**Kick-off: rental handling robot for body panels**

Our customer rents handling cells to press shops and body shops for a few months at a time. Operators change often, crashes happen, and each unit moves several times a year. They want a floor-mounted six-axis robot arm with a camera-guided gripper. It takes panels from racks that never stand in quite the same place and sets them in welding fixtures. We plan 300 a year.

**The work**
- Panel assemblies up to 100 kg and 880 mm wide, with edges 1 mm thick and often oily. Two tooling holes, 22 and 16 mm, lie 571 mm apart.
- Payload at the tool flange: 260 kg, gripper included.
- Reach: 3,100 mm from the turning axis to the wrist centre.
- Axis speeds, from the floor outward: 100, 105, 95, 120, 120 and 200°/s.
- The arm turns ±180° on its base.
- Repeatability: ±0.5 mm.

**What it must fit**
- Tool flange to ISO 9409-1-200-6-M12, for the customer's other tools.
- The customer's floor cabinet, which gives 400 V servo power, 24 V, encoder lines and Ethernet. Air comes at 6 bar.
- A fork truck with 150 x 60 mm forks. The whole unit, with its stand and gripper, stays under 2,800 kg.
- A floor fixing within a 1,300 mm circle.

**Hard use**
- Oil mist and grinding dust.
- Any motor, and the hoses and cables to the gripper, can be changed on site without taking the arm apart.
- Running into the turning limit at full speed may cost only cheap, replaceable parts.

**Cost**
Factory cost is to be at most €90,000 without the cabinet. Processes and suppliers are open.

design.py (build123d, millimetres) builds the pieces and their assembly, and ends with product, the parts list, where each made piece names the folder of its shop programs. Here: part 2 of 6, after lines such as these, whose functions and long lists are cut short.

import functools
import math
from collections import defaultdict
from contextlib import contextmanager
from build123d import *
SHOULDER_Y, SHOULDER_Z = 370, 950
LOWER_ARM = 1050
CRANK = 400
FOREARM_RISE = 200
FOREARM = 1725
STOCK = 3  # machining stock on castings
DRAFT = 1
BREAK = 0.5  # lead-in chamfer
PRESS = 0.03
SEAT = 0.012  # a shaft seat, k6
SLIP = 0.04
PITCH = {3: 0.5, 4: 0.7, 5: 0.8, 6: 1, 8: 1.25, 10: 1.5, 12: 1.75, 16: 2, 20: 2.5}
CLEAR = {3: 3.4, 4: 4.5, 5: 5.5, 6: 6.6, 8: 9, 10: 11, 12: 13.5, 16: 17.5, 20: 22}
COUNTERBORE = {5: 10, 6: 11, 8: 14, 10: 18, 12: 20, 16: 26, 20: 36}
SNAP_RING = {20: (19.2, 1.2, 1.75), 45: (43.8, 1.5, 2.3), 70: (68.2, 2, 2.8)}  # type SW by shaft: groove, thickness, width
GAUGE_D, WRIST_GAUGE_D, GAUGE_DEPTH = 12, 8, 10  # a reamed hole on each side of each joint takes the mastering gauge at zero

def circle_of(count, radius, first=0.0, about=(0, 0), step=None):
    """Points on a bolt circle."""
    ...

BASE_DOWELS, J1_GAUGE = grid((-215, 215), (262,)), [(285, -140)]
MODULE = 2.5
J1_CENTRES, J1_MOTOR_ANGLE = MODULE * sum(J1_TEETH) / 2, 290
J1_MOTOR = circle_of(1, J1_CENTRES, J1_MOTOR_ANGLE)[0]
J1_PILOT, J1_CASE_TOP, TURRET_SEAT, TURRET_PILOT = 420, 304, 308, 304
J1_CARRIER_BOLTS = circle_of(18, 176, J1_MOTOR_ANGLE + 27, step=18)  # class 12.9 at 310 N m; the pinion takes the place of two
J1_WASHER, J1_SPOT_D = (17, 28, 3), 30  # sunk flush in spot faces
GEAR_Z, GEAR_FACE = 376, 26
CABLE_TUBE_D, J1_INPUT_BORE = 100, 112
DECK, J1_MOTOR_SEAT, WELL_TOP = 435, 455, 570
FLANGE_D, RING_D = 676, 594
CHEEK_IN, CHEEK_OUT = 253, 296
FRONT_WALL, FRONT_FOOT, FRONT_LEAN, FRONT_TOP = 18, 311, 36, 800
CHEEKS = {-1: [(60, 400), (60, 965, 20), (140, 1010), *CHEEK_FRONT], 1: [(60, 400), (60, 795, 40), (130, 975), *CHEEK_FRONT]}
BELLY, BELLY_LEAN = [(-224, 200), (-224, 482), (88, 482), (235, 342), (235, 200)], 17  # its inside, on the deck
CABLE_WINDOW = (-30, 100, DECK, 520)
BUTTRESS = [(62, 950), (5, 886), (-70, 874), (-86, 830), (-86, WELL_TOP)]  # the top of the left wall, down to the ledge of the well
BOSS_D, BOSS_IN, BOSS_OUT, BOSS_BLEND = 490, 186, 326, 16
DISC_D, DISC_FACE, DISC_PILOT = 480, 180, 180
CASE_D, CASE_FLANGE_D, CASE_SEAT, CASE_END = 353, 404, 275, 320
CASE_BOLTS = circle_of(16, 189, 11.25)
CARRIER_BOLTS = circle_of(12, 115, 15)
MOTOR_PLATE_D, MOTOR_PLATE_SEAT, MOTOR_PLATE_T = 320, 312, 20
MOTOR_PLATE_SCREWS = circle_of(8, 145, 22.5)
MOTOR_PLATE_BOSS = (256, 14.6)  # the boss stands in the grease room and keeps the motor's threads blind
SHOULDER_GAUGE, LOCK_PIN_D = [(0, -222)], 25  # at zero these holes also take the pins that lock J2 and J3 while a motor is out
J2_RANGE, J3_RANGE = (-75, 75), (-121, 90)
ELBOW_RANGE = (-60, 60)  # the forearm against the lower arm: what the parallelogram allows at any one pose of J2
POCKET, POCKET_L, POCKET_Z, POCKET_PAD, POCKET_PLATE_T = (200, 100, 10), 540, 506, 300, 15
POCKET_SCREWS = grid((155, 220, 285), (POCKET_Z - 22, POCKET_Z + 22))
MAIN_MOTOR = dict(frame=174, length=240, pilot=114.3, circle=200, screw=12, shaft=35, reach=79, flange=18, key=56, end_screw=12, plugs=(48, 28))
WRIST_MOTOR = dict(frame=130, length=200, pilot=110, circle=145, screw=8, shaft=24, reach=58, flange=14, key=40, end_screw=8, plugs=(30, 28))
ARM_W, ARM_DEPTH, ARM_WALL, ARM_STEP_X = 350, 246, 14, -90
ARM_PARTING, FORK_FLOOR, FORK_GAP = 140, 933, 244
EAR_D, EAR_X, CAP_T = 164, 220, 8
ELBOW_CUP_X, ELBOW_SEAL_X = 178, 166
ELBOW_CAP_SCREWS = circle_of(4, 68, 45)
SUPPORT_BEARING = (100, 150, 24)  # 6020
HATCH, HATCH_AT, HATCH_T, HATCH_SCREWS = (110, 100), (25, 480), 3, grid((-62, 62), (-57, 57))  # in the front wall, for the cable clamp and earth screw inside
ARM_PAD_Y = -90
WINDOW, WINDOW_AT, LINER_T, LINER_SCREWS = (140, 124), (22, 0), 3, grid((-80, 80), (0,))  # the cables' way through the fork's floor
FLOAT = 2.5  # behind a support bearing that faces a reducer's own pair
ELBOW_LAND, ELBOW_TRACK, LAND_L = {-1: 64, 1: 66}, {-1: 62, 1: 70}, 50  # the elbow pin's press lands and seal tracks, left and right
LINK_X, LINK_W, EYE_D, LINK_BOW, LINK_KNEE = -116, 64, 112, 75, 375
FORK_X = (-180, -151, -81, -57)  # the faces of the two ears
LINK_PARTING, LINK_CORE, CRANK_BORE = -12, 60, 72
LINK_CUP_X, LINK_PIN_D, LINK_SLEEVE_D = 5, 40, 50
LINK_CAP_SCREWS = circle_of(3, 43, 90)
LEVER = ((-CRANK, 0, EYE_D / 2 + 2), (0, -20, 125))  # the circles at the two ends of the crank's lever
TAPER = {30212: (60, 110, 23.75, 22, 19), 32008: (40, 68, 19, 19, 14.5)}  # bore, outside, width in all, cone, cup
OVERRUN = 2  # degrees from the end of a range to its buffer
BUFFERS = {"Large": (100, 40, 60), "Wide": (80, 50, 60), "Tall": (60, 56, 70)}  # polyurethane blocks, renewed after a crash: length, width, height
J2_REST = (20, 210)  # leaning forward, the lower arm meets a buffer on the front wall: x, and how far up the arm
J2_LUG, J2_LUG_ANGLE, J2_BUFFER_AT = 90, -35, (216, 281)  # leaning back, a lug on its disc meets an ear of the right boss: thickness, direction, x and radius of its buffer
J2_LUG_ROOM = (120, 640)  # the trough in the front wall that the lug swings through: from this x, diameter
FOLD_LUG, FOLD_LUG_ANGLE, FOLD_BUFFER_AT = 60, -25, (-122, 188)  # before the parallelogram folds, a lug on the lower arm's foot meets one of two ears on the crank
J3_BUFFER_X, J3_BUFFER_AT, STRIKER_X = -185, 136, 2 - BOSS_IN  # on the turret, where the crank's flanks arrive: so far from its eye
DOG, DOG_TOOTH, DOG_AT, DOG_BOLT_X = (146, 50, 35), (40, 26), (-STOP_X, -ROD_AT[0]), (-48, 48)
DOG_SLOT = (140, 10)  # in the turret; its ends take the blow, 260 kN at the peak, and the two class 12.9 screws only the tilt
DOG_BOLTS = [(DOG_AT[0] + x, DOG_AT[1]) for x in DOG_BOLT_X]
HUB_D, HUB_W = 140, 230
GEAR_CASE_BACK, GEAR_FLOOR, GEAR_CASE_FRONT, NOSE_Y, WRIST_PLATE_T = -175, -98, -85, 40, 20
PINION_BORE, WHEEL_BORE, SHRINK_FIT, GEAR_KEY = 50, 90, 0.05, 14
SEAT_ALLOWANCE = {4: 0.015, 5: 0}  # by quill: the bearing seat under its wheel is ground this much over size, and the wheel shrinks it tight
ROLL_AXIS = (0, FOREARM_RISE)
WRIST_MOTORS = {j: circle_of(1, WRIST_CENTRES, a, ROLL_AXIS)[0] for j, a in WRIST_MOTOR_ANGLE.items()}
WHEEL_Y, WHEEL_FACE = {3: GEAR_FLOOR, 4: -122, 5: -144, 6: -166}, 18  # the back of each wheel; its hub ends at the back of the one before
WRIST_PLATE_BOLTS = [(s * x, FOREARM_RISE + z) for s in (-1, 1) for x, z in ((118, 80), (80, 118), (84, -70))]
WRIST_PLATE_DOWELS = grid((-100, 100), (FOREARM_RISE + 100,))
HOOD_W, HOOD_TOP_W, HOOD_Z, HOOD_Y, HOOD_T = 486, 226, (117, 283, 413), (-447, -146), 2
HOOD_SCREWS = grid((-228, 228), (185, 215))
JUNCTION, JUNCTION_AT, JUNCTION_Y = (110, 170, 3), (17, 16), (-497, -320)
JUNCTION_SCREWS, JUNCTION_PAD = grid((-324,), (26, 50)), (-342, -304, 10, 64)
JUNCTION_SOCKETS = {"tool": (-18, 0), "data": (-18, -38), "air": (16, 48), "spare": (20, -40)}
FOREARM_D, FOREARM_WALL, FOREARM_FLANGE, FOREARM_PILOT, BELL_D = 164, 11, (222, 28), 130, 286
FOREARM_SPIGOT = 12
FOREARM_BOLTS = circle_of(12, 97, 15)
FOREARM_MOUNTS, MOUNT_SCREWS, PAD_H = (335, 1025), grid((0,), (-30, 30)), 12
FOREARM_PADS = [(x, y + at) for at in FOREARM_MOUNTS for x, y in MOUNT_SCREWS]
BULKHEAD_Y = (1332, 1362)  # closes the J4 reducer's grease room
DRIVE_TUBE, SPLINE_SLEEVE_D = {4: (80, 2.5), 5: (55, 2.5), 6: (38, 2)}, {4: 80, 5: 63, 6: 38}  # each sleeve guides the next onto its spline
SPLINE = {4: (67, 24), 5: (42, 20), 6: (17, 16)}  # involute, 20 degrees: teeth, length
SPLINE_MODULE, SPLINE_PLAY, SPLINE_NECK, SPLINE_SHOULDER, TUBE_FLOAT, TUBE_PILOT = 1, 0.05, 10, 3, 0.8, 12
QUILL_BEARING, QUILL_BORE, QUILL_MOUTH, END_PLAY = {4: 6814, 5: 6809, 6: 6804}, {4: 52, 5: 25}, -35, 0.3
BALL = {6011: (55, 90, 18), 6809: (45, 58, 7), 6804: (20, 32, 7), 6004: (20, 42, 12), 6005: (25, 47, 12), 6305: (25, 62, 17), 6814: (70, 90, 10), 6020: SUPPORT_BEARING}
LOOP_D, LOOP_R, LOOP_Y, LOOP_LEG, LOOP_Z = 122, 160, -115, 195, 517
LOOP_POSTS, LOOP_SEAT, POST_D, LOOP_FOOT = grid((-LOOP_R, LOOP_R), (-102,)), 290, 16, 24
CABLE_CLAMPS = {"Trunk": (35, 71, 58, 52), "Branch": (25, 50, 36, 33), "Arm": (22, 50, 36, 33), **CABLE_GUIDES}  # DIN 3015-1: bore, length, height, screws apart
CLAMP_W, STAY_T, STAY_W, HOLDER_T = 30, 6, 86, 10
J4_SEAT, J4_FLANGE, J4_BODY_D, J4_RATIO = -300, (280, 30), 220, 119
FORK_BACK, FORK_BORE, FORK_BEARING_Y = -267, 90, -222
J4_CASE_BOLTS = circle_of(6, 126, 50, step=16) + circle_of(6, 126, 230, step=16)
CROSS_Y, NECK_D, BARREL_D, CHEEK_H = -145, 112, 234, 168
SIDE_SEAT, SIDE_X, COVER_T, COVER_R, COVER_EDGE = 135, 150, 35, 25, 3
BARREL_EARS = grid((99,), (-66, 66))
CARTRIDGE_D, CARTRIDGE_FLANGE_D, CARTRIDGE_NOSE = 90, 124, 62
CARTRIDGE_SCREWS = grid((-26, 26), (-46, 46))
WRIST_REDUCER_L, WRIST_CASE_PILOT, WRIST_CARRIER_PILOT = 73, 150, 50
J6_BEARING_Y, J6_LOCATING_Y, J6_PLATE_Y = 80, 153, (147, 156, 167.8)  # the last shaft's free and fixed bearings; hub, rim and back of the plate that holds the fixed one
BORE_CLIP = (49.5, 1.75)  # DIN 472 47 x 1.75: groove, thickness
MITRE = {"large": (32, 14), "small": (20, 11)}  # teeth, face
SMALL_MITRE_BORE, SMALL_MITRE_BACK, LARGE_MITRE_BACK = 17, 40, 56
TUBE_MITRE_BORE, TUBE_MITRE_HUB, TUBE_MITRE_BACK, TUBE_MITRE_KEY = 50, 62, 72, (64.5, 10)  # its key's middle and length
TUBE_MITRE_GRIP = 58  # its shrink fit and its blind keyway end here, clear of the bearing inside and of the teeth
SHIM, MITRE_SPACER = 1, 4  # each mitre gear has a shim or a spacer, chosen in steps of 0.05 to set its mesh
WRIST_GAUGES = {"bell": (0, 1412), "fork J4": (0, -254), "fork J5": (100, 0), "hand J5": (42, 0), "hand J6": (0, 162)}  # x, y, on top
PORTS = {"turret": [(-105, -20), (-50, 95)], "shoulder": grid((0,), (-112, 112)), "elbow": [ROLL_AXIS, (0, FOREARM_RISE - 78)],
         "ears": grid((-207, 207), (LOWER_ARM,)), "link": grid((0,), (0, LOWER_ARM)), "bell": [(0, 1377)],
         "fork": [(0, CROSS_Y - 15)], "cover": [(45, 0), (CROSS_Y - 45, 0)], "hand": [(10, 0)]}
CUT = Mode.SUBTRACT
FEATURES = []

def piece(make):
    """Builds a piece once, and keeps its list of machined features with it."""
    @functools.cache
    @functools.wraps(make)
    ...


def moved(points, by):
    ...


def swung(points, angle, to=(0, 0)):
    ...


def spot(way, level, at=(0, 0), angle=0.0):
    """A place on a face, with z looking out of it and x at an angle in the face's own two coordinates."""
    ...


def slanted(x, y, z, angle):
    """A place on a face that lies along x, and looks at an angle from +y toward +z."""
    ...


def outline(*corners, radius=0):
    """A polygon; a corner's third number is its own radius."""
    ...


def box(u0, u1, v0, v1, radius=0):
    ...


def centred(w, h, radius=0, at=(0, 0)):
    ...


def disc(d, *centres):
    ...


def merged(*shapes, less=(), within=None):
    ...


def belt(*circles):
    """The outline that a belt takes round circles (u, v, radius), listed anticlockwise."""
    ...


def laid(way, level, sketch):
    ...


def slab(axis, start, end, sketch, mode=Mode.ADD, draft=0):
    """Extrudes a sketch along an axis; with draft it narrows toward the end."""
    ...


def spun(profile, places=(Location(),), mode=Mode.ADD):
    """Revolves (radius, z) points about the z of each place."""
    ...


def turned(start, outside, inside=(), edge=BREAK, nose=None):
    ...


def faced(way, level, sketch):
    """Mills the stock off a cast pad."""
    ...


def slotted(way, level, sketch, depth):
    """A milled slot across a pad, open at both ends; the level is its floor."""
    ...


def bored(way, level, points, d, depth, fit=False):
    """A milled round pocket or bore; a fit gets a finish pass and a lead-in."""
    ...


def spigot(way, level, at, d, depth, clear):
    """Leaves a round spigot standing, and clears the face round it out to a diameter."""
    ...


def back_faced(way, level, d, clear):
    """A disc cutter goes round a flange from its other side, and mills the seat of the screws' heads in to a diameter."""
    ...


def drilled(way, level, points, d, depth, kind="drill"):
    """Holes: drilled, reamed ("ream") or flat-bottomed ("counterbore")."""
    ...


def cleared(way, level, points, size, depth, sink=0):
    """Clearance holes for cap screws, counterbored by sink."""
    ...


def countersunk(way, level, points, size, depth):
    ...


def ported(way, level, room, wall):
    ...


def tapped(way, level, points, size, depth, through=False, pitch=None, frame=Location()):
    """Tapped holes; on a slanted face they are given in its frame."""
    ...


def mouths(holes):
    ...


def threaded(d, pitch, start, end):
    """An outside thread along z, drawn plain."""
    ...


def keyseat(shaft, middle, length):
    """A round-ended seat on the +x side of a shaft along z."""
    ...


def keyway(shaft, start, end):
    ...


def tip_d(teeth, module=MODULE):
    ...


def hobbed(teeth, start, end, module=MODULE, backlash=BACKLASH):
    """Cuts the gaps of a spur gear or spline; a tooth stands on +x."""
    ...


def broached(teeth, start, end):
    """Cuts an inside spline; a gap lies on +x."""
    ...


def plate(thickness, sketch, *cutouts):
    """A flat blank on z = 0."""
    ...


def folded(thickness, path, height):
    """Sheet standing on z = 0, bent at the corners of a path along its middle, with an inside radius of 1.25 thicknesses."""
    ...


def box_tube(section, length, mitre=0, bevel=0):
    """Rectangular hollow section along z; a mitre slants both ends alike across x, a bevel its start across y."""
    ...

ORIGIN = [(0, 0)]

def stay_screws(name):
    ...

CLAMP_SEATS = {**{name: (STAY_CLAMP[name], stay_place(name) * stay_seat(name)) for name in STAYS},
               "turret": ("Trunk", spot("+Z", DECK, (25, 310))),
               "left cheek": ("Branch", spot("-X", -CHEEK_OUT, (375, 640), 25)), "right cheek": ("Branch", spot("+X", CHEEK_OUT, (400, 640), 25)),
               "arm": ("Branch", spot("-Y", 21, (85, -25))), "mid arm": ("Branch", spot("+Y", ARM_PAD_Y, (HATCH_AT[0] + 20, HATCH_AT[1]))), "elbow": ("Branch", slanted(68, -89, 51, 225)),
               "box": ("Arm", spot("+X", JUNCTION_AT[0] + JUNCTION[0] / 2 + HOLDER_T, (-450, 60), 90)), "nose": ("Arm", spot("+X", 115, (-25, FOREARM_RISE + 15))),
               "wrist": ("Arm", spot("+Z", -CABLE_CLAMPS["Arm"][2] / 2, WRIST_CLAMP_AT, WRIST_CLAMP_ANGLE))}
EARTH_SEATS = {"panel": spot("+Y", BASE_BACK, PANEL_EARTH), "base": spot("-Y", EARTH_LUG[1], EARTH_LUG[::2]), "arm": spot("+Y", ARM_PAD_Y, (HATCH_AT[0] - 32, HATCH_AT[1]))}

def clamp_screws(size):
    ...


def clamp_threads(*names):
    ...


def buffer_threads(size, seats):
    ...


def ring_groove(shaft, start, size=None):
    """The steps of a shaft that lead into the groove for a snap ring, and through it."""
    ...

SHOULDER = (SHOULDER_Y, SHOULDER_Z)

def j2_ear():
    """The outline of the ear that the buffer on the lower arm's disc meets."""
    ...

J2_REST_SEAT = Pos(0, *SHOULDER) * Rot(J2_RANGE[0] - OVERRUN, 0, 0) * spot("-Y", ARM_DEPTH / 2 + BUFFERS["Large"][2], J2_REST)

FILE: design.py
def front_wall(skin, foot, right):
    """All that lies behind the front wall's inside; with a skin, all behind its outside."""
    def lean(z, angle):
        return (z - DECK) * math.tan(math.radians(angle))
    face = FRONT_FOOT + skin / math.cos(math.radians(FRONT_LEAN))
    plan = outline(*BELLY, radius=20)
    with BuildPart(mode=Mode.PRIVATE) as part:
        slab("X", -right, right, outline((100, foot), (face + lean(foot, FRONT_LEAN), foot), (face + lean(FRONT_TOP, FRONT_LEAN), FRONT_TOP), (100, FRONT_TOP)))
        plan = offset(plan, skin, mode=Mode.PRIVATE) if skin else plan
        loft([Pos(0, lean(z, BELLY_LEAN), z) * plan.face() for z in (foot, FRONT_TOP)], ruled=True)
        slab("X", J2_LUG_ROOM[0] - skin, right, merged(disc(J2_LUG_ROOM[1] + 2 * skin, SHOULDER), within=box(SHOULDER_Y, 800, DECK, FRONT_TOP)))
    return part.part


def j3_stop(side):
    """The way that the crank's flank looks at one end of its travel, and the middle of the seat of the buffer that it meets there."""
    (*eye, r), (*hub, big) = LEVER
    flank = math.degrees(math.atan2(hub[1] - eye[1], hub[0] - eye[0]) - side * math.acos((r - big) / math.dist(eye, hub)))
    turn = J3_RANGE[side > 0] + side * OVERRUN
    return flank + turn, swung(swung([(r + BUFFERS["Wide"][2], side * J3_BUFFER_AT)], flank, eye), turn, SHOULDER)[0]


def j3_ear(side, *inner):
    return outline(*swung([(u, side * v) for u, v in ((0, -BUFFERS["Wide"][0] / 2), (32, -20), *inner)], *j3_stop(side)))


J3_BUFFER_SEATS = [slanted(J3_BUFFER_X, *at, angle + 180) * Rot(0, 0, 90) for angle, at in map(j3_stop, (-1, 1))]


def boss_blends(side):
    """The fillets where a shoulder boss meets the two faces of its cheek."""
    r, rim, reach = BOSS_D / 2, BOSS_D / 2 + BOSS_BLEND + 2, BOSS_BLEND + 2
    with BuildPart(mode=Mode.PRIVATE) as part:
        spun([(r - 20, CHEEK_IN - reach), (r, CHEEK_IN - reach), (r, CHEEK_IN, BOSS_BLEND), (rim, CHEEK_IN), (rim, CHEEK_OUT), (r, CHEEK_OUT, BOSS_BLEND), (r, CHEEK_OUT + reach), (r - 20, CHEEK_OUT + reach)],
             [spot("+X" if side > 0 else "-X", 0, SHOULDER)])
        slab("X", -BOSS_OUT, BOSS_OUT, outline(*CHEEKS[side]), Mode.INTERSECT)
    return part.part


@functools.cache
def turret_casting():
    well = (15, -18)  # centre of the wall round the J1 motor
    with BuildPart() as part:
        add(front_wall(FRONT_WALL, 400, CHEEK_OUT))
        add(front_wall(0, DECK, CHEEK_IN), mode=CUT)
        slab("Y", 440, 600, box(*CABLE_WINDOW, 20), CUT)
        length, width, _ = BUFFERS["Large"]
        saddle = outline((-width / 2 - 2, 0), (width / 2 + 2, 0), (width / 2 + 2, -25), (22, -70), (8, -70), (-width / 2 - 2, -25))
        extrude((J2_REST_SEAT * laid("X", 0, saddle)).faces(), length / 2 + 2, both=True)
        with BuildPart():
            slab("Z", DECK - 30, 950, merged(disc(544, well), within=box(-228, 300, -300, 62)))
            slab("Z", DECK, 950, merged(disc(510, well), within=box(-210, 300, -300, 70)), CUT)
            slab("X", -240, -110, outline(*BUTTRESS, (-310, WELL_TOP), (-310, 960), (62, 960)), CUT)
            slab("X", -110, 300, box(-310, 62, WELL_TOP, 960), CUT)
        slab("Y", -310, -195, box(-186, -25, 485, 700, 12), CUT)  # notch for the motor's plugs
        slab("X", 200, 300, box(-25, 62, 485, 700, 12), CUT)
        slab("Z", TURRET_SEAT - STOCK, 320, disc(396))
        slab("Z", TURRET_SEAT + 3, 347, disc(FLANGE_D))
        slab("Z", TURRET_SEAT - DOG_SLOT[1], 320, merged(box(DOG_AT[0] - 105, DOG_AT[0] + 105, -400, DOG_AT[1] + DOG[1] / 2 + 2), within=disc(FLANGE_D)))  # pad for the stop dog
        slab("Z", 347, 410, disc(RING_D))
        slab("Z", 400, DECK, box(-CHEEK_OUT, CHEEK_OUT, 60, 270))
        for side, cheek in CHEEKS.items():
            slab("X", side * CHEEK_IN, side * CHEEK_OUT, outline(*cheek))
            slab("X", side * BOSS_IN, side * BOSS_OUT, disc(BOSS_D, SHOULDER))
            add(boss_blends(side))
            slab("X", side * CHEEK_IN, side * (POCKET_PAD + STOCK), box(70, 306, POCKET_Z - 45, POCKET_Z + 45, 10))
        slab("X", -CHEEK_IN, -222, outline(*CHEEKS[-1][:3], (CHEEKS[-1][2][0], 400)))  # post behind the left cheek
        fillet([e for e in part.edges().filter_by(GeomType.CIRCLE) if abs(e.radius - BOSS_D / 2) < 0.1 and abs(e.arc_center.X) > BOSS_OUT - 1], 8)
        slab("X", BOSS_IN, CHEEK_IN, j2_ear())  # the ears of the end stops
        slab("X", -BOSS_IN, -BOSS_IN - 45, j3_ear(-1, (70, 40), (70, 165), (0, 165)))
        length, width, _ = BUFFERS["Wide"]
        slab("X", -BOSS_IN, J3_BUFFER_X + width / 2, j3_ear(-1, (70, 40), (0, length / 2)))
        with BuildPart():
            slab("X", -BOSS_IN - 45, J3_BUFFER_X + width / 2, j3_ear(1, (70, -20), (70, length / 2), (0, length / 2)))
            add(front_wall(FRONT_WALL, 400, CHEEK_OUT), mode=Mode.INTERSECT)
        for side in (-1, 1):
            for d, start, end in ((CASE_D + 5, BOSS_IN, 236), (CASE_D - 2 * STOCK, 236, BOSS_OUT), (CASE_FLANGE_D - STOCK, CASE_SEAT + STOCK, BOSS_OUT)):
                slab("X", side * start, side * end, disc(d, SHOULDER), CUT)
        slab("Z", DECK, J1_MOTOR_SEAT + STOCK, Pos(J1_MOTOR) * Rot(0, 0, J1_MOTOR_ANGLE) * merged(centred(172, 172, 24), less=[box(-36, 0, s * 63, s * 105, 17) for s in (-1, 1)]))
        slab("Z", 300, 385, merged(disc(550), less=[disc(430), disc(110, J1_MOTOR), centred(200, DOG[1] + 4, at=DOG_AT)]), CUT)  # lightening channel
        slab("Z", 300, 320, disc(TURRET_PILOT - 2 * STOCK), CUT)
        slab("Z", 318, GEAR_Z + GEAR_FACE + 5, disc(TURRET_PILOT + 2), CUT)  # gear room
        slab("Z", 400, DECK, disc(CABLE_TUBE_D + 8), CUT)
        slab("Z", 348, 470, disc(76, J1_MOTOR), CUT)
    return part.part


def motor_screws(motor, at=(0, 0), angle=0):
    return circle_of(4, motor["circle"] / 2, 45 + angle, at)


@piece
def make_turret():
    with BuildPart() as part:
        add(turret_casting())
        faced("-Z", TURRET_SEAT, disc(400))
        slotted("-Z", TURRET_SEAT, centred(DOG_SLOT[0], DOG[1] + 30, at=DOG_AT), DOG_SLOT[1])
        tapped("-Z", TURRET_SEAT, DOG_BOLTS, 16, 24)
        drilled("+Z", 347, J1_GAUGE, GAUGE_D, 36, "ream")
        bored("-Z", TURRET_SEAT, ORIGIN, TURRET_PILOT, 10, fit=True)
        drilled("-Z", TURRET_SEAT, J1_CARRIER_BOLTS, CLEAR[16], DECK - TURRET_SEAT)
        drilled("+Z", DECK, J1_CARRIER_BOLTS, J1_SPOT_D, J1_WASHER[2], "counterbore")
        faced("+Z", J1_MOTOR_SEAT, Pos(J1_MOTOR) * Rot(0, 0, J1_MOTOR_ANGLE) * centred(173, 173, 24))
        bored("+Z", J1_MOTOR_SEAT, [J1_MOTOR], MAIN_MOTOR["pilot"], 8, fit=True)
        tapped("+Z", J1_MOTOR_SEAT, motor_screws(MAIN_MOTOR, J1_MOTOR, J1_MOTOR_ANGLE), 12, 22)
        bored("+Z", DECK, ORIGIN, CABLE_TUBE_D + 20, 14, fit=True)  # shaft seal 100 x 120 x 12
        ported("+Z", DECK, "turret", DECK - GEAR_Z - GEAR_FACE - 5)
        for way, side in (("-X", -1), ("+X", 1)):
            bored(way, side * BOSS_OUT, [SHOULDER], CASE_FLANGE_D + 3, BOSS_OUT - CASE_SEAT)
            bored(way, side * CASE_SEAT, [SHOULDER], CASE_D, 40, fit=True)
            tapped(way, side * CASE_SEAT, moved(CASE_BOLTS, SHOULDER), 12, 27)
            drilled(way, side * BOSS_OUT, moved(SHOULDER_GAUGE, SHOULDER), LOCK_PIN_D, BOSS_OUT - BOSS_IN, "ream")
            faced(way, side * POCKET_PAD, box(65, 311, POCKET_Z - 50, POCKET_Z + 50))
            drilled(way, side * POCKET_PAD, POCKET_SCREWS, CLEAR[12], POCKET_PAD - CHEEK_IN)
        buffer_threads("Wide", J3_BUFFER_SEATS)
        buffer_threads("Large", [J2_REST_SEAT])
        clamp_threads("turret", "left cheek", "right cheek")
        tapped("+Z", DECK, stay_screws("deck"), 6, 12)
    return part.part


@piece
def make_fork_pocket():
    with BuildPart() as part:
        box_tube(POCKET, POCKET_L)
    return part.part


@piece
def make_pocket_plate():
    with BuildPart() as part:
        plate(POCKET_PLATE_T, box(70, 400, -40, 40, 8))
        tapped("+Z", POCKET_PLATE_T, moved(POCKET_SCREWS, (0, -POCKET_Z)), 12, POCKET_PLATE_T, through=True)
    return part.part


@piece
def make_shoulder_motor_plate():
    """From 35 mm plate. The motor's sealing face is ground, and the reducer's milled; z = 0 is the face of its boss."""
    boss, seat = MOTOR_PLATE_BOSS
    top = seat + MOTOR_PLATE_T
    with BuildPart() as part:
        plate(top, disc(MOTOR_PLATE_D + 2 * STOCK), disc(MAIN_MOTOR["pilot"] - 2 * STOCK))
        bored("+Z", top, ORIGIN, MAIN_MOTOR["pilot"], 8, fit=True)
        spigot("-Z", 0, (0, 0), boss, seat, MOTOR_PLATE_D + 10)
        spigot("-Z", seat, (0, 0), MOTOR_PLATE_D - SLIP, MOTOR_PLATE_T, MOTOR_PLATE_D + 10)
        drilled("+Z", top, MOTOR_PLATE_SCREWS, CLEAR[10], MOTOR_PLATE_T)
        tapped("+Z", top, motor_screws(MAIN_MOTOR), 12, 20)
        ported("+Z", top, "shoulder", top)
    return part.part


# ======== Lower arm, crank and link ========
ELBOW = (0, LOWER_ARM)
FOOT_X = ARM_STEP_X + 38  # the inside of the foot's left wall


def lug_seat(angle, side, level, at, lean, turn=0):
    """A buffer's seat on a lug of the lower arm. It is left as cast, and leans with the draft, which starts at the x of lean."""
    return Rot(angle, 0, 0) * Pos(lean, 0, level) * Rot(0, math.copysign(DRAFT, side * (at[0] - lean)), 0) * Pos(-lean, 0, 0) * spot("+Z" if side > 0 else "-Z", 0, at, turn)


J2_BUFFER_SEAT = lug_seat(J2_LUG_ANGLE, 1, -BUFFERS["Tall"][2] / 2, J2_BUFFER_AT, ARM_PARTING)
FOLD_BUFFER_SEATS = [lug_seat(FOLD_LUG_ANGLE, s, s * FOLD_LUG / 2, FOLD_BUFFER_AT, FOOT_X, 90 * s) for s in (-1, 1)]
HATCH_SEAT = Pos(ARM_PARTING, ARM_DEPTH / 2, 0) * Rot(0, 0, DRAFT) * Pos(-ARM_PARTING, 0, 0) * spot("+Y", 0, HATCH_AT)


@functools.cache
def lower_arm_skin():
    half, left = ARM_DEPTH / 2, -ARM_W / 2
    side = belt((0, 0, half), (0, 655, half), (0, LOWER_ARM, EAR_D / 2 + 7), (0, 655, half))
    with BuildPart() as part:
        slab("X", ARM_PARTING, left, side, draft=DRAFT)
        slab("Y", -half - 5, half + 5, outline((left - 5, -130), (ARM_STEP_X + 2, -130), (ARM_STEP_X + 2, 240), (left - 5, 380)), CUT)
        slab("X", left - 5, FORK_X[1] + 4, outline((-half - 2, 384), (-half - 2, 318), (-82, 318)), CUT, draft=DRAFT)  # the crank passes here on its way into the stop
        slab("X", ARM_PARTING, -left, side, draft=DRAFT)
        slab("X", ARM_PARTING, DISC_FACE - 4, disc(DISC_D), draft=2 * DRAFT)
        slab("X", DISC_FACE - 4, DISC_FACE + STOCK, disc(300), draft=3 * DRAFT)
        slab("X", ARM_STEP_X + 2, ARM_STEP_X - STOCK, disc(190), draft=3 * DRAFT)
        (x, r), (length, width, height) = J2_BUFFER_AT, BUFFERS["Tall"]
        face, tip = -height / 2, r + width / 2 + 2
        for end, root in ((ARM_PARTING - 11, 60), (DISC_FACE - 6, 180), (x + length / 2, r - width / 2 - 2)):  # the stop lug and its rib
            slab("X", ARM_PARTING, end, outline(*swung([(root, face), (tip, face), (tip - 8, face - 35), (r - 5, face - J2_LUG), (root, face - J2_LUG)], J2_LUG_ANGLE)), draft=DRAFT)
        (x, r), (length, width, _) = FOLD_BUFFER_AT, BUFFERS["Wide"]
        for end, root in ((ARM_STEP_X - 30, 112), (x - width / 2, r - length / 2 - 2)):  # the lug for the crank's ears
            slab("X", FOOT_X, end, Rot(0, 0, FOLD_LUG_ANGLE) * box(root, r + length / 2 + 2, -FOLD_LUG / 2, FOLD_LUG / 2), draft=DRAFT)
        slab("X", FOOT_X, ARM_STEP_X + 2, outline(*swung([(70, -95), (r + 20, -FOLD_LUG / 3), (r + 20, FOLD_LUG / 3), (70, 95)], FOLD_LUG_ANGLE)), draft=DRAFT)
        for s in (-1, 1):
            slab("X", s * ARM_W / 2, s * (EAR_X + STOCK), disc(EAR_D + 1, ELBOW), draft=DRAFT)
    return part.part


@functools.cache
def lower_arm_casting():
    inner, half, foot = ARM_W / 2 - ARM_WALL, ARM_DEPTH / 2 - 3 - ARM_WALL, FOOT_X
    with BuildPart() as room:
        slab("Y", -half, half, outline((foot, 0), (128, 0), (128, 160), (inner, 230), (inner, FORK_FLOOR - 22), (-inner, FORK_FLOOR - 22), (-inner, 378), (ARM_STEP_X + 18, 245), (foot, 150), radius=15))
        slab("X", -inner, inner, outline((-half, 0), (half, 0), (half, 660), (half - 23, FORK_FLOOR), (23 - half, FORK_FLOOR), (-half, 660)), Mode.INTERSECT)
        slab("X", -inner, inner, outline(*[(half - y, J2_REST[1] + z) for y, z in ((0, -110), (12, -60), (12, 60), (0, 110))]), CUT)  # a thicker wall where the turret's buffer strikes
    with BuildPart() as part:
        add(lower_arm_skin())
        add(room.part, mode=CUT)
        slab("Y", -130, 130, box(foot, 128, -150, 15, 15), CUT)  # open foot, where the cables enter
        x, y, z = CLAMP_SEATS["arm"][1].position
        slab("X", x - 32, 130, box(y, y + 28, z - 20, z + 20, 4))  # lug for the cable clamp
        slab("Y", -130, 130, box(-FORK_GAP / 2, FORK_GAP / 2, FORK_FLOOR, 1200, 8), CUT)
        slab("X", 8 - FORK_GAP / 2, FORK_GAP / 2 - 8, outline((-88, FORK_FLOOR), (-110, FORK_FLOOR), (-110, FORK_FLOOR - 70)), CUT)  # eased for the root of the elbow's tail
        slab("Z", FORK_FLOOR - 30, FORK_FLOOR + 5, centred(*WINDOW, 25, WINDOW_AT), CUT)
        slab("Y", half - 5, ARM_DEPTH, centred(*HATCH, 30, HATCH_AT), CUT)
        slab("Y", -half - 2, ARM_PAD_Y, centred(100, CLAMP_W + 6, 6, HATCH_AT))
        slab("X", ARM_STEP_X - STOCK, foot + 5, disc(136), CUT)
        for s in (-1, 1):
            slab("X", s * 100, s * (EAR_X + STOCK), disc(82, ELBOW), CUT)
            slab("X", s * (ELBOW_CUP_X + STOCK), s * (EAR_X + STOCK), disc(104, ELBOW), CUT)
    return part.part


def carrier_seat(way, level):
    """The face, pilot and threads that a shoulder reducer's carrier bolts to."""
    faced(way, level, disc(310))
    bored(way, level, ORIGIN, DISC_PILOT, 6, fit=True)
    tapped(way, level, CARRIER_BOLTS, 16, 29)


@piece
def make_lower_arm():
    with BuildPart() as part:
        add(lower_arm_casting())
        carrier_seat("+X", DISC_FACE)
        faced("-X", ARM_STEP_X, disc(200))
        bored("-X", ARM_STEP_X, ORIGIN, SUPPORT_BEARING[1], SUPPORT_BEARING[2] + FLOAT, fit=True)
        for way, s in (("+X", 1), ("-X", -1)):
            faced(way, s * EAR_X, disc(EAR_D + 6, ELBOW))
            bored(way, s * EAR_X, [ELBOW], TAPER[30212][1], EAR_X - ELBOW_CUP_X, fit=True)
            bored(way, s * ELBOW_CUP_X, [ELBOW], 90, ELBOW_CUP_X - ELBOW_SEAL_X, fit=True)  # shaft seal: 62 x 90 x 10 on the left, 70 x 90 x 10 on the right
            tapped(way, s * EAR_X, moved(ELBOW_CAP_SCREWS, ELBOW), 6, 12)
        ported("+Y", EAR_D / 2 + 0.5, "ears", 29)
        drilled("+X", DISC_FACE - 4, SHOULDER_GAUGE, LOCK_PIN_D, 20, "ream")
        buffer_threads("Tall", [J2_BUFFER_SEAT])
        buffer_threads("Wide", FOLD_BUFFER_SEATS)
        clamp_threads("arm", "mid arm")
        tapped("+Z", 0, ORIGIN, 6, 14, frame=EARTH_SEATS["arm"])
        tapped("+Z", 0, HATCH_SCREWS, 6, ARM_WALL + 3, through=True, frame=HATCH_SEAT)
        tapped("+Z", FORK_FLOOR, moved(LINER_SCREWS, WINDOW_AT), 6, 12)
    return part.part


@piece
def make_hatch_cover():
    with BuildPart() as part:
        plate(HATCH_T, centred(HATCH[0] + 36, HATCH[1] + 36, 12), disc(CLEAR[6], *HATCH_SCREWS))
    return part.part


@piece
def make_window_liner():
    """Keeps the cables off the cast edges of the lower arm's window"""
    w, h = (size - 3 for size in WINDOW)
    with BuildPart() as part:
        slab("Z", -28, 0, centred(w, h, 24))
        slab("Z", 0, LINER_T, centred(w + 38, h + 14, 30))
        slab("Z", -28, LINER_T, centred(w - 8, h - 8, 20), CUT)
        fillet([edge for face in (part.faces().sort_by(Axis.Z)[k] for k in (0, -1)) for edge in face.inner_wires()[0].edges()], LINER_T)
        cleared("+Z", LINER_T, LINER_SCREWS, 6, LINER_T)
    return part.part


LINK_PIVOT = (-CRANK, 0)


def link_fork_bores():
    """The seat of a link pin in the crank or in the elbow housing."""
    outer, _, inner, far = FORK_X
    faced("-X", outer, disc(EYE_D + 6, LINK_PIVOT))
    bored("-X", outer, [LINK_PIVOT], 63, 8)
    bored("-X", outer + 8, [LINK_PIVOT], LINK_SLEEVE_D - 2 * PRESS, FORK_X[1] - outer - 8, fit=True)
    tapped("-X", outer, moved(LINK_CAP_SCREWS, LINK_PIVOT), 6, 12)
    bored("+X", far, [LINK_PIVOT], LINK_SLEEVE_D + SLIP, far - inner, fit=True)


@functools.cache
def crank_skin():
    outer, parting, _, far = FORK_X
    lever = merged(disc(DISC_D), belt(*LEVER))
    with BuildPart() as part:
        slab("X", parting, outer + 4, lever, draft=2 * DRAFT)
        slab("X", parting, STRIKER_X, merged(belt(*LEVER), within=box(-325, -222, -150, 150)), draft=2 * DRAFT)  # widens the flanks where they meet the buffers
        slab("X", outer + 4, outer - STOCK, merged(disc(300), disc(EYE_D, LINK_PIVOT)), draft=3 * DRAFT)
        slab("X", parting, -128, disc(290), draft=3 * DRAFT)
        slab("X", -128, ARM_STEP_X + SUPPORT_BEARING[2] + STOCK, disc(120), draft=DRAFT)
        slab("X", parting, -100, belt((-290, -38, 26), (-100, -50, 45)), draft=2 * DRAFT)  # rib
        slab("X", parting, far, belt((-CRANK, 0, EYE_D / 2 + 1), (-285, -38, 30)), draft=DRAFT)
        (x, r), (length, width, height) = FOLD_BUFFER_AT, BUFFERS["Wide"]
        face, tip = FOLD_LUG / 2 + height, r + length / 2 - 8
        for s in (-1, 1):  # the ears that keep the parallelogram from folding
            ear = [(80, s * face), (tip, s * face), (tip - 10, s * (face + 20)), (80, s * (face + 45))]
            slab("X", parting, x + width / 2, outline(*swung(ear, FOLD_LUG_ANGLE + s * (ELBOW_RANGE[1] + OVERRUN)), radius=4), draft=DRAFT)
    return part.part


@functools.cache
def crank_casting():
    outer, parting, inner, far = FORK_X
    with BuildPart() as part:
        add(crank_skin())
        slab("X", parting, inner, outline((-470, -90), (-322, -90), (-322, -14, 12), (-240, -8), (-240, 90), (-470, 90)), CUT)
        slab("X", outer - STOCK, far, disc(LINK_SLEEVE_D - 2 * STOCK, LINK_PIVOT), CUT)
        slab("X", outer - STOCK, far, disc(CRANK_BORE), CUT)
    return part.part


@piece
def make_crank():
    bore, _, width = SUPPORT_BEARING
    with BuildPart() as part:
        add(crank_casting())
        carrier_seat("-X", -DISC_FACE)
        link_fork_bores()
        faced("+X", ARM_STEP_X + width, disc(124))
        spigot("+X", ARM_STEP_X + width, (0, 0), bore, width, 124)
        drilled("-X", 4 - DISC_FACE, SHOULDER_GAUGE, LOCK_PIN_D, 26, "ream")  # right through
    return part.part


@functools.cache
def link_skin():
    r = EYE_D / 2
    bar = merged(belt((0, 0, r), (-LINK_BOW, LINK_KNEE, r + 2)), belt((-LINK_BOW, LINK_KNEE, r + 2), (0, LOWER_ARM, r)))
    with BuildPart() as part:
        for s in (-1, 1):
            slab("X", LINK_PARTING, s * (LINK_W / 2 - 2), bar, draft=DRAFT)
            slab("X", s * (LINK_W / 2 - 2), s * (LINK_W / 2 + STOCK), disc(EYE_D - 4, (0, 0), ELBOW), draft=3 * DRAFT)
        for tip in ((-19, 95), (-11, 955)):  # one channel along the inner side keeps the section even
            slab("X", LINK_W / 2 - 2, LINK_PARTING, belt((*tip, 38), (-LINK_BOW, LINK_KNEE, 39)), CUT, draft=5 * DRAFT)
    return part.part

@functools.cache
def link_casting():
    with BuildPart() as part:
        add(link_skin())
        slab("X", -LINK_W, LINK_W, disc(LINK_CORE, (0, 0), ELBOW), CUT)
    return part.part


@piece
def make_link():
    with BuildPart() as part:
        add(link_casting())
        for way, s in (("+X", 1), ("-X", -1)):
            for eye in ((0, 0), ELBOW):
                faced(way, s * LINK_W / 2, disc(EYE_D, eye))
                bored(way, s * LINK_W / 2, [eye], TAPER[32008][1], LINK_W / 2 - LINK_CUP_X, fit=True)
        tapped("+Y", EYE_D / 2, PORTS["link"], 10, 10, pitch=1)
        drilled("+Y", EYE_D / 2, PORTS["link"], 4, (EYE_D - LINK_CORE) / 2 + 1)  # leads the grease in between the cups
        spun([(0, -13), (0, -18.4), (4.5, -15.7), (4.5, -13)], mouths(FEATURES[-1]), CUT)  # the tap drill's point
    return part.part


LINK_CONE_X = [LINK_X + s * (LINK_CUP_X + TAPER[32008][2]) for s in (-1, 1)]
LINK_NUT_X = FORK_X[3] + 3
ELBOW_NUT_X = ELBOW_CUP_X + TAPER[30212][2]
ELBOW_SHIM_X = ELBOW_NUT_X - TAPER[30212][3] - SHIM


@piece
def make_link_pin():
    """Pressed into the outer ear. The cones slide on it, so that the nut can set them"""
    head, end = FORK_X[0], LINK_NUT_X + 11
    with BuildPart() as part:
        turned(head, [(62, head + 8), (LINK_SLEEVE_D, LINK_CONE_X[0]), (LINK_PIN_D - SEAT, LINK_NUT_X - 4), (LINK_PIN_D - 2.4, LINK_NUT_X - 1), (LINK_PIN_D, end)])
        threaded(LINK_PIN_D, 1.5, end, LINK_NUT_X - 1)  # for lock nut KM8
    return part.part


@piece
def make_link_sleeve():
    with BuildPart() as part:
        turned(LINK_CONE_X[1], [(LINK_SLEEVE_D, LINK_NUT_X)], [(LINK_PIN_D + SLIP, LINK_NUT_X)])
    return part.part


@piece
def make_elbow_pin():
    """It goes in from the right up to its collar. The right cone is drawn hard against a shim on its shoulder, which sets the link's eyes in line;
    the left cone slides, and its nut sets the preload"""
    d, relief, end, hub, track = TAPER[30212][0], 197, 215, HUB_W / 2, ELBOW_CUP_X - 1
    with BuildPart() as part:
        turned(-end, [(d, -relief - 4), (d - 3, -relief), (d - SEAT, -track), (ELBOW_TRACK[-1], -hub), (ELBOW_LAND[-1] + 2 * PRESS, hub - LAND_L), (ELBOW_LAND[1] + 2 * PRESS, hub),
                      (76, hub + 10), (ELBOW_TRACK[1], ELBOW_SHIM_X), (d - SEAT, relief), (d - 3, relief + 4), (d, end)])
        for s in (-1, 1):
            threaded(d, 2, s * end, s * (relief + 4))  # for lock nut KM12
    return part.part


@piece
def make_elbow_cap():
    with BuildPart() as part:
        plate(CAP_T, disc(EAR_D - 2))
        countersunk("+Z", CAP_T, ELBOW_CAP_SCREWS, 6, CAP_T)
    return part.part


@piece
def make_link_cap():
    with BuildPart() as part:
        plate(CAP_T, disc(EYE_D + 2))
        countersunk("+Z", CAP_T, LINK_CAP_SCREWS, 6, CAP_T)
    return part.part


# ======== Elbow housing, hood and forearm ========
JUNCTION_X = JUNCTION_AT[0] - JUNCTION[0] / 2


@functools.cache
def elbow_housing_casting():
    outer, slot, inner, far = FORK_X
    tail = merged(outline((0, 0), (0, 130), (-150, 118), (-169, 95, 30), (-288, 76), (-CRANK, 52), (-CRANK + 10, -50), (-280, -22, 60), (-148, 44, 120), (-70, 20)), disc(EYE_D, LINK_PIVOT))
    with BuildPart() as part:
        slab("X", outer + 4, 30, tail)  # solid, and widest where it is lowest, under the motor plate
        slab("X", outer + 4, 0, box(GEAR_CASE_BACK + 8, GEAR_CASE_FRONT, 90, 150))
        slab("Z", -70, 150, outline((-200, 10), (-HUB_W / 2 + 4, 10), (-HUB_W / 2 + 4, GEAR_CASE_FRONT), (outer + 4, -200), (-200, -200)), CUT)
        slab("X", -200, 4 - HUB_W / 2, outline((-210, 13), (-60, 88), (-60, 0), (-210, 0)), CUT)  # the lower arm's ear passes here
        slab("Z", -70, 140, outline((far, -480), (far, -275, 8), (JUNCTION_X - 3, -275), (JUNCTION_X - 3, -226, 12), (30, -196), (40, -196), (40, -480)), CUT)
        slab("Z", -70, 140, box(slot, inner, -480, -272, 10), CUT)
        slab("X", slot, inner, outline((-284, 44), (-246, 100), (-284, 100)), CUT)
        slab("X", outer + 4, outer - STOCK, disc(EYE_D - 2, LINK_PIVOT))
        slab("X", far, JUNCTION_X + STOCK, box(*JUNCTION_PAD, 8))
        slab("X", -HUB_W / 2 - STOCK, HUB_W / 2 + STOCK, disc(HUB_D))
        slab("X", -95, 95, outline((-62, 0), (60, 0), (NOSE_Y - 4, 85), (NOSE_Y - 4, 160), (-110, 160), (-110, 108), (-62, 70)))
        for name, depth in (("elbow", 55), ("nose", 25)):  # pads for the cable clamps
            size, seat = CLAMP_SEATS[name]
            with Locations(seat):
                Box(CABLE_CLAMPS[size][1] + 2, CLAMP_W + 6, depth, align=(Align.CENTER, Align.CENTER, Align.MAX))
        slab("Y", GEAR_CASE_BACK - STOCK, GEAR_CASE_FRONT, belt(*[(*WRIST_MOTORS[j], 68) for j in (4, 5, 6)], (*ROLL_AXIS, 102)))
        slab("Y", GEAR_CASE_FRONT, NOSE_Y + STOCK, disc(FOREARM_FLANGE[0], ROLL_AXIS))
        slab("Z", 230, LOOP_SEAT + STOCK, disc(30, *LOOP_POSTS))
        slab("Y", GEAR_CASE_BACK - STOCK, GEAR_FLOOR, merged(disc(184, ROLL_AXIS), disc(114, *WRIST_MOTORS.values())), CUT)
        slab("Y", GEAR_FLOOR, NOSE_Y + STOCK, disc(82, ROLL_AXIS), CUT)
        slab("Y", QUILL_MOUTH, NOSE_Y + STOCK, disc(FOREARM_PILOT - 2 * STOCK, ROLL_AXIS), CUT)
        slab("X", -HUB_W, HUB_W, disc(ELBOW_LAND[-1] - 2 * STOCK), CUT)
        slab("X", LAND_L - HUB_W / 2, HUB_W / 2 - LAND_L, disc(84), CUT)
        slab("X", -HUB_W, HUB_W, disc(46, (-30, 95)), CUT)  # the neck is cored out along its middle
        slab("X", -88, 25, belt((-30, 95, 20), (-112, 72, 11)), CUT)
        slab("X", outer - STOCK, far, disc(LINK_SLEEVE_D - 2 * STOCK, LINK_PIVOT), CUT)
    return part.part


@piece
def make_elbow_housing():
    with BuildPart() as part:
        add(elbow_housing_casting())
        link_fork_bores()
        for way, s in (("-X", -1), ("+X", 1)):
            faced(way, s * HUB_W / 2, disc(HUB_D + 1))
            bored(way, s * HUB_W / 2, ORIGIN, ELBOW_LAND[s], LAND_L, fit=True)
        faced("+X", JUNCTION_X, box(*[v + s * STOCK for v, s in zip(JUNCTION_PAD, (-1, 1, -1, 1))]))
        tapped("+X", JUNCTION_X, JUNCTION_SCREWS, 8, 16)
        faced("+Y", NOSE_Y, disc(FOREARM_FLANGE[0] + 1, ROLL_AXIS))
        bored("+Y", NOSE_Y, [ROLL_AXIS], FOREARM_PILOT, FOREARM_SPIGOT + 2, fit=True)
        tapped("+Y", NOSE_Y, moved(FOREARM_BOLTS, ROLL_AXIS), 12, 26)
        faced("-Y", GEAR_CASE_BACK, box(-210, 210, 96, 410))
        bored("-Y", GEAR_FLOOR, [ROLL_AXIS], *BALL[QUILL_BEARING[4]][1:], fit=True)
        bored("+Y", QUILL_MOUTH, [ROLL_AXIS], *mouth_seat(4), fit=True)
        clamp_threads("elbow", "nose")
        tapped("-Y", GEAR_CASE_BACK, WRIST_PLATE_BOLTS, 10, 20)
        drilled("-Y", GEAR_CASE_BACK, WRIST_PLATE_DOWELS, 8, 14, "ream")
        faced("+Z", LOOP_SEAT, disc(31, *LOOP_POSTS))
        tapped("+Z", LOOP_SEAT, LOOP_POSTS, 10, 18)
    return part.part


HOOD_SECTION = [(-HOOD_W / 2, HOOD_Z[0]), (-HOOD_W / 2, HOOD_Z[1]), (-HOOD_TOP_W / 2, HOOD_Z[2]), (HOOD_TOP_W / 2, HOOD_Z[2]), (HOOD_W / 2, HOOD_Z[1]), (HOOD_W / 2, HOOD_Z[0])]


def hood_section(inset):
    """The hood's open outline, moved inward."""
    slant = inset * math.tan(math.radians(22.5))
    shifts = [(inset, 0), (inset, -slant), (slant, -inset)]
    return [(x + dx, z + dz) for (x, z), (dx, dz) in zip(HOOD_SECTION, shifts + [(-dx, dz) for dx, dz in shifts[::-1]])]


@piece
def make_wrist_motor_plate():  # z runs rearward
    t = WRIST_PLATE_T
    with BuildPart() as part:
        plate(t, outline(*hood_section(5), (135, HOOD_Z[0]), (20, 97), (-20, 97), (-135, HOOD_Z[0]), radius=8), disc(WRIST_MOTOR["pilot"] - 4, *WRIST_MOTORS.values()))
        drilled("-Z", 0, HOOD_SCREWS, CLEAR[6], t)
        drilled("-Z", 0, WRIST_PLATE_BOLTS, CLEAR[10], t)
        tapped("-Z", 0, [p for at in WRIST_MOTORS.values() for p in motor_screws(WRIST_MOTOR, at)], 8, t, through=True)
        drilled("-Z", 0, WRIST_PLATE_DOWELS, 8, t, "ream")
        ported("+Z", t, "elbow", t)
        bored("+Z", t, list(WRIST_MOTORS.values()), WRIST_MOTOR["pilot"], t, fit=True)
        drilled("+Z", t, WRIST_PLATE_BOLTS, COUNTERBORE[10], 10.5, "counterbore")
    return part.part


@piece
def make_hood():  # z runs rearward
    with BuildPart() as part:
        folded(HOOD_T, hood_section(HOOD_T / 2), HOOD_Y[1] - HOOD_Y[0] - HOOD_T)
    return part.part


@piece
def make_hood_back():
    with BuildPart() as part:
        plate(HOOD_T, outline(*hood_section(0), radius=2.25 * HOOD_T))
    return part.part


@piece
def make_hood_lug():
    with BuildPart() as part:
        plate(10, centred(HOOD_W - 2 * HOOD_T - 2 * HOOD_SCREWS[-1][0], 56))
        tapped("+Z", 10, [(0, z - FOREARM_RISE) for _, z in HOOD_SCREWS[:2]], 6, 10, through=True)
    return part.part


@piece
def make_junction_box():  # z runs rearward
    holes = [(z - JUNCTION_AT[1], JUNCTION_Y[1] - y) for y, z in JUNCTION_SCREWS]
    with BuildPart() as part:
        box_tube(JUNCTION, JUNCTION_Y[1] - JUNCTION_Y[0], bevel=-48)  # clears the lower arm
        drilled("-X", -JUNCTION[0] / 2, holes, CLEAR[8], JUNCTION[2])
        drilled("+X", JUNCTION[0] / 2, holes, 18, JUNCTION[2])  # for the driver
    return part.part


@piece
def make_junction_plate():
    with BuildPart() as part:
        plate(4, centred(*JUNCTION[:2], 2 * JUNCTION[2]))
        tapped("+Z", 4, list(JUNCTION_SOCKETS.values()), 20, 4, through=True, pitch=1.5)
    return part.part


@piece
def make_clamp_pad():
    with BuildPart() as part:
        plate(HOLDER_T, centred(CABLE_CLAMPS["Arm"][1] + 4, CLAMP_W, 4))
        tapped("+Z", HOLDER_T, clamp_screws("Arm"), 6, HOLDER_T, through=True)
    return part.part


@piece
def make_loop_post():
    height = LOOP_Z - LOOP_D / 2 - 4 - LOOP_SEAT
    with BuildPart() as part:
        turned(-15, [(10, -3), (7.6, 0), (POST_D, height)])
        tapped("-Y", -POST_D / 2, [(0, height - LOOP_FOOT / 2)], 6, POST_D, through=True)
        threaded(10, PITCH[10], -15, -3)
    return part.part


BELL_Y = FOREARM + J4_SEAT


@functools.cache
def forearm_skin():
    """Along y from the elbow axis, about the roll axis. Faces that the mould's parting crosses are drafted."""
    r, flange, back, front = FOREARM_D / 2, FOREARM_FLANGE[0] / 2, NOSE_Y - FOREARM_SPIGOT - STOCK, BELL_Y + STOCK
    heads = NOSE_Y + FOREARM_FLANGE[1]
    with BuildPart() as part:
        spun([(0, back), (FOREARM_PILOT / 2 + STOCK, back), (FOREARM_PILOT / 2 + STOCK, NOSE_Y - STOCK), (flange, NOSE_Y - STOCK), (flange, heads + STOCK, 2), (r, heads + STOCK, 4),
              (r, 1242, 5), (r + 9, 1246, 3), (r + 9, 1260, 8), (140, 1345, 25), (140, 1365), (BELL_D / 2, 1370), (BELL_D / 2, front), (0, front)], [spot("+Y", 0)])
        slab("Z", r - 6, r + PAD_H, disc(30, *FOREARM_PADS), draft=5 * DRAFT)
    return part.part


@functools.cache
def forearm_casting():
    """The core swells under the collar, so that the wall stays even."""
    r, room, (back, front) = FOREARM_D / 2 - FOREARM_WALL, J4_BODY_D / 2 + 3, BULKHEAD_Y
    with BuildPart() as part:
        add(forearm_skin())
        spun([(0, -50), (53, -50), (53, 50), (r, 110), (r, 1230), (r + 5, 1245), (r + 5, 1264), (room, back), (room, front - 14, 8), (54, front - 14, 6), (54, back), (38, back), (38, front), (room, front, 3),
              (room, BELL_Y - 22), (J4_BODY_D / 2 - STOCK, BELL_Y - 18), (J4_BODY_D / 2 - STOCK, BELL_Y + 9), (0, BELL_Y + 9)], [spot("+Y", 0)], CUT)
    return part.part


@piece
def make_forearm():
    with BuildPart() as part:
        add(forearm_casting())
        faced("-Y", NOSE_Y - FOREARM_SPIGOT, disc(FOREARM_PILOT + 10))
        spigot("-Y", NOSE_Y - FOREARM_SPIGOT, (0, 0), FOREARM_PILOT - SLIP, FOREARM_SPIGOT, FOREARM_FLANGE[0] + 2)
        back_faced("+Y", NOSE_Y + FOREARM_FLANGE[1], FOREARM_D + 9, FOREARM_FLANGE[0] + 2)
        drilled("-Y", NOSE_Y, FOREARM_BOLTS, CLEAR[12], FOREARM_FLANGE[1])
        faced("+Y", BELL_Y, disc(BELL_D + 4))
        bored("+Y", BELL_Y, ORIGIN, J4_BODY_D, 22, fit=True)
        bored("+Y", BULKHEAD_Y[1], ORIGIN, *BALL[QUILL_BEARING[4]][1:], fit=True)  # shaft seal 70 x 90 x 10
        bored("+Y", BULKHEAD_Y[1] - 10, ORIGIN, DRIVE_TUBE[4][0] + 3, BULKHEAD_Y[1] - BULKHEAD_Y[0] - 10)  # the tubes rest here until the wrist is on
        tapped("+Y", BELL_Y, J4_CASE_BOLTS, 10, 24)
        for way, s in (("+Z", 1), ("-Z", -1)):
            ported(way, s * BELL_D / 2, "bell", 31)
        drilled("+Z", BELL_D / 2, [WRIST_GAUGES["bell"]], WRIST_GAUGE_D, GAUGE_DEPTH, "ream")
        tapped("+Z", FOREARM_D / 2 + PAD_H, FOREARM_PADS, 8, 12)  # equipment mounts
    return part.part


# ======== Wrist drive line. In the elbow z runs forward from the elbow axis; in the wrist, rearward from the cross shafts' axis. ========
APEX_Y = FOREARM + CROSS_Y


def mitre_front(size):
    """From the apex to the small end of a mitre gear's hub."""
    teeth, face = MITRE[size]
    return math.ceil(MODULE * teeth / 2 - face * math.sqrt(0.5) + MODULE * 0.7)


def spline_ends(mouth):
    """Each quill stands out of the one round it by a shoulder, a neck for the hob, and its spline."""
    return {j: mouth + sum(SPLINE_SHOULDER + SPLINE_NECK + SPLINE[k][1] for k in range(4, j + 1)) for j in (3, 4, 5, 6)}


REAR_END, FRONT_END = spline_ends(QUILL_MOUTH), spline_ends(APEX_Y - BULKHEAD_Y[1] + 13)
SMALL_MITRE_KEY, WHEEL_KEY = (mitre_front("small") + 10, 16), (WHEEL_Y[6] + 11, 16)  # middle, length
SMALL_MITRE_SEAT, TUBE_MITRE_SEAT = SMALL_MITRE_BACK + MITRE_SPACER, CROSS_Y - FORK_BEARING_Y


def mouth_seat(joint):
    """The diameter and depth of the bore that takes a quill's bearing, snap ring and lip seal."""
    _, outside, width = BALL[QUILL_BEARING[joint]]
    return outside, 2 * width + 5


def mouth_floor(joint, ends):
    return ends[joint - 1] - mouth_seat(joint)[1]


def ring_level(joint, ends):
    return mouth_floor(joint, ends) + BALL[QUILL_BEARING[joint]][2] + END_PLAY


def splined_end(joint, ends, clipped=True):
    """The outside steps of a quill, from its bearing seat to its end."""
    (teeth, length), d, end = SPLINE[joint], BALL[QUILL_BEARING[joint]][0], ends[joint]
    steps = [(d + SEAT, end - length - SPLINE_NECK), (SPLINE_MODULE * (teeth - 3), end - length), (tip_d(teeth, SPLINE_MODULE), end)]
    return ring_groove(d, ring_level(joint, ends), d + SEAT) * clipped + steps


def hollow_end(joint, ends):
    """The outer rings in a quill turn with it, so their seats are tight."""
    return [(QUILL_BORE[joint], mouth_floor(joint + 1, ends)), (mouth_seat(joint + 1)[0] - SEAT, ends[joint])]


def spline(joint, end):
    teeth, length = SPLINE[joint]
    hobbed(teeth, end - length, end, SPLINE_MODULE, SPLINE_PLAY)


def wheel_seat(joint):
    """The outside steps that carry a wheel: its seat, and the shoulder that it is pressed against."""
    front = WHEEL_Y[joint] + WHEEL_FACE
    return [(WHEEL_BORE + SHRINK_FIT, front), (WHEEL_BORE + 8, front + 2)]


def wheel_key(joint):
    return WHEEL_Y[joint] + WHEEL_FACE / 2, GEAR_KEY


@piece
def make_quill(joint):
    """The next quill runs inside it. The wheel closes the bearing seat under it, which makes that seat tight."""
    back, (d, outside, _), (_, seat, width) = WHEEL_Y[joint], BALL[QUILL_BEARING[joint]], BALL[QUILL_BEARING[joint + 1]]
    with BuildPart() as part:
        turned(back, [*wheel_seat(joint), (d + (outside - d) // 3, WHEEL_Y[joint - 1]), *splined_end(joint, REAR_END)], [(seat + SEAT_ALLOWANCE[joint], back + width), *hollow_end(joint, REAR_END)])
        keyseat(WHEEL_BORE, *wheel_key(joint))
        spline(joint, REAR_END[joint])
    return part.part


@piece
def make_j5_front_quill():
    """Its mitre gear is shrunk on the thick wall next to the collar; the thin wall round the J6 shaft's front bearing only centres it.
    That bearing's outer ring turns with the quill, so its seat is tight."""
    (d, _, length), (_, seat, width) = BALL[6011], BALL[6004]
    outside = [(TUBE_MITRE_BORE, TUBE_MITRE_GRIP), (TUBE_MITRE_BORE + SHRINK_FIT, TUBE_MITRE_BACK), (TUBE_MITRE_HUB, TUBE_MITRE_SEAT - SHIM), (d + SEAT, TUBE_MITRE_SEAT + length), (48, mouth_floor(5, FRONT_END) + FLOAT)]
    with BuildPart() as part:
        turned(SMALL_MITRE_BACK, outside + splined_end(5, FRONT_END, clipped=False), [(seat - SEAT, SMALL_MITRE_SEAT + width), (36, SMALL_MITRE_SEAT + width + 2), *hollow_end(5, FRONT_END)])
        keyseat(TUBE_MITRE_BORE, *TUBE_MITRE_KEY)
        spline(5, FRONT_END[5])
    return part.part


@piece
def make_j6_wheel_hub():
    back, end, d = WHEEL_Y[6], WHEEL_Y[5] - SHIM, BALL[QUILL_BEARING[6]][0]
    with BuildPart() as part:
        turned(back, [*wheel_seat(6), (42, end)], [(d + SLIP, end)])
        keyseat(WHEEL_BORE, *wheel_key(6))
        keyway(d, back, end)
    return part.part


WHEEL_RING_Y = WHEEL_Y[6] - SNAP_RING[20][1] - 0.05


@piece
def make_j6_rear_shaft():
    d, _, width = BALL[QUILL_BEARING[6]]
    with BuildPart() as part:
        turned(WHEEL_Y[6] - 3.5, [*ring_groove(d, WHEEL_RING_Y, d + SEAT), (d + SEAT, WHEEL_Y[5] + width), (23, mouth_floor(6, REAR_END) - 1), *splined_end(6, REAR_END)])
        keyseat(d, *WHEEL_KEY)
        spline(6, REAR_END[6])
    return part.part


@piece
def make_j6_front_shaft():
    d, _, width = BALL[6004]
    with BuildPart() as part:
        turned(mitre_front("small"), [(SMALL_MITRE_BORE + SEAT, SMALL_MITRE_SEAT + BREAK), (d + SEAT, SMALL_MITRE_SEAT + width), (23, mouth_floor(6, FRONT_END) - 1), *splined_end(6, FRONT_END)])
        keyseat(SMALL_MITRE_BORE, *SMALL_MITRE_KEY)
        spline(6, FRONT_END[6])
    return part.part


def tube_length(joint):
    return APEX_Y - FRONT_END[joint] - REAR_END[joint] - 2 * SPLINE_NECK


@piece
def make_drive_tube(joint):
    """Cold-drawn tube; its sleeves are welded in to length in a jig, and it is then straightened and balanced."""
    d, wall = DRIVE_TUBE[joint]
    with BuildPart() as part:
        turned(0, [(d, tube_length(joint))], [(d - 2 * wall, tube_length(joint))], edge=0)
    return part.part


@piece
def make_spline_sleeve(joint):  # z = 0 at the end of the tube
    (d, wall), (teeth, length) = DRIVE_TUBE[joint], SPLINE[joint]
    start = TUBE_FLOAT - length - 2 * SPLINE_NECK
    with BuildPart() as part:
        turned(start, [(SPLINE_SLEEVE_D[joint], 0), (d - 2 * wall - 0.1, TUBE_PILOT)], [(SPLINE_MODULE * (teeth - 1.5), TUBE_PILOT)], edge=1)
        broached(teeth, start, TUBE_PILOT)
    return part.part


@piece
def make_mitre_spacer():
    """Ground to suit, behind a small mitre gear."""
    with BuildPart() as part:
        turned(SMALL_MITRE_BACK, [(26, SMALL_MITRE_SEAT)], [(SMALL_MITRE_BORE + 0.2, SMALL_MITRE_SEAT)], edge=0)
    return part.part


@piece
def make_cartridge_shim():
    with BuildPart() as part:
        plate(SHIM, disc(CARTRIDGE_FLANGE_D - 1), disc(CARTRIDGE_D + 0.5), disc(CLEAR[6], *CARTRIDGE_SCREWS))
    return part.part


@piece
def make_input_spacer():
    """Leads the thrust of the last mitre gear to the fixed bearing."""
    with BuildPart() as part:
        turned(J6_BEARING_Y + BALL[6305][2], [(31, J6_LOCATING_Y)], [(25.1, J6_LOCATING_Y)])
    return part.part


@piece
def make_j6_bearing_plate():
    """Pressed home in the J6 housing, and shut in by the reducer's spigot. A circlip and a shoulder hold its bearing both ways."""
    (hub, rim, back), (_, seat, width), (groove, thickness) = J6_PLATE_Y, BALL[6005], BORE_CLIP
    with BuildPart() as part:
        turned(hub, [(64, rim), (WRIST_CASE_PILOT + 2 * PRESS, back)], [(seat, J6_LOCATING_Y - thickness - 0.1), (groove, J6_LOCATING_Y), (seat, J6_LOCATING_Y + width), (41, back)], edge=0.3)
        drilled("+Z", back, circle_of(4, 52), 20, back - rim)  # ways for the grease
    return part.part


PINION_FACE = WHEEL_FACE + 2
PINION_Z = {j: WHEEL_Y[j] - GEAR_CASE_BACK + WRIST_PLATE_T - 1 for j in WRIST_MOTORS}  # from the motor's flange


@piece
def make_pinion_hub(joint):  # z from the motor's flange
    start, shaft, seat = PINION_Z[joint], WRIST_MOTOR["shaft"], WRIST_MOTOR["reach"] + 1
    end = start + PINION_FACE
    outside = [(PINION_BORE + 6, start), (PINION_BORE + SHRINK_FIT, end)] + [(46, seat)] * (seat > end)
    with BuildPart() as part:
        turned(8, outside, [(shaft + SEAT, seat)] + [(33, end)] * (end > seat))
        keyseat(PINION_BORE, start + PINION_FACE / 2, GEAR_KEY)
        keyway(shaft, 8, seat)
    return part.part


CROSS = (CROSS_Y, 0)


def cheek_outline():
    return box(CROSS_Y - CHEEK_H / 2, CHEEK_H / 2, -CHEEK_H / 2, CHEEK_H / 2, COVER_R)


def barrel_outline():
    return merged(disc(BARREL_D), disc(24, *BARREL_EARS))
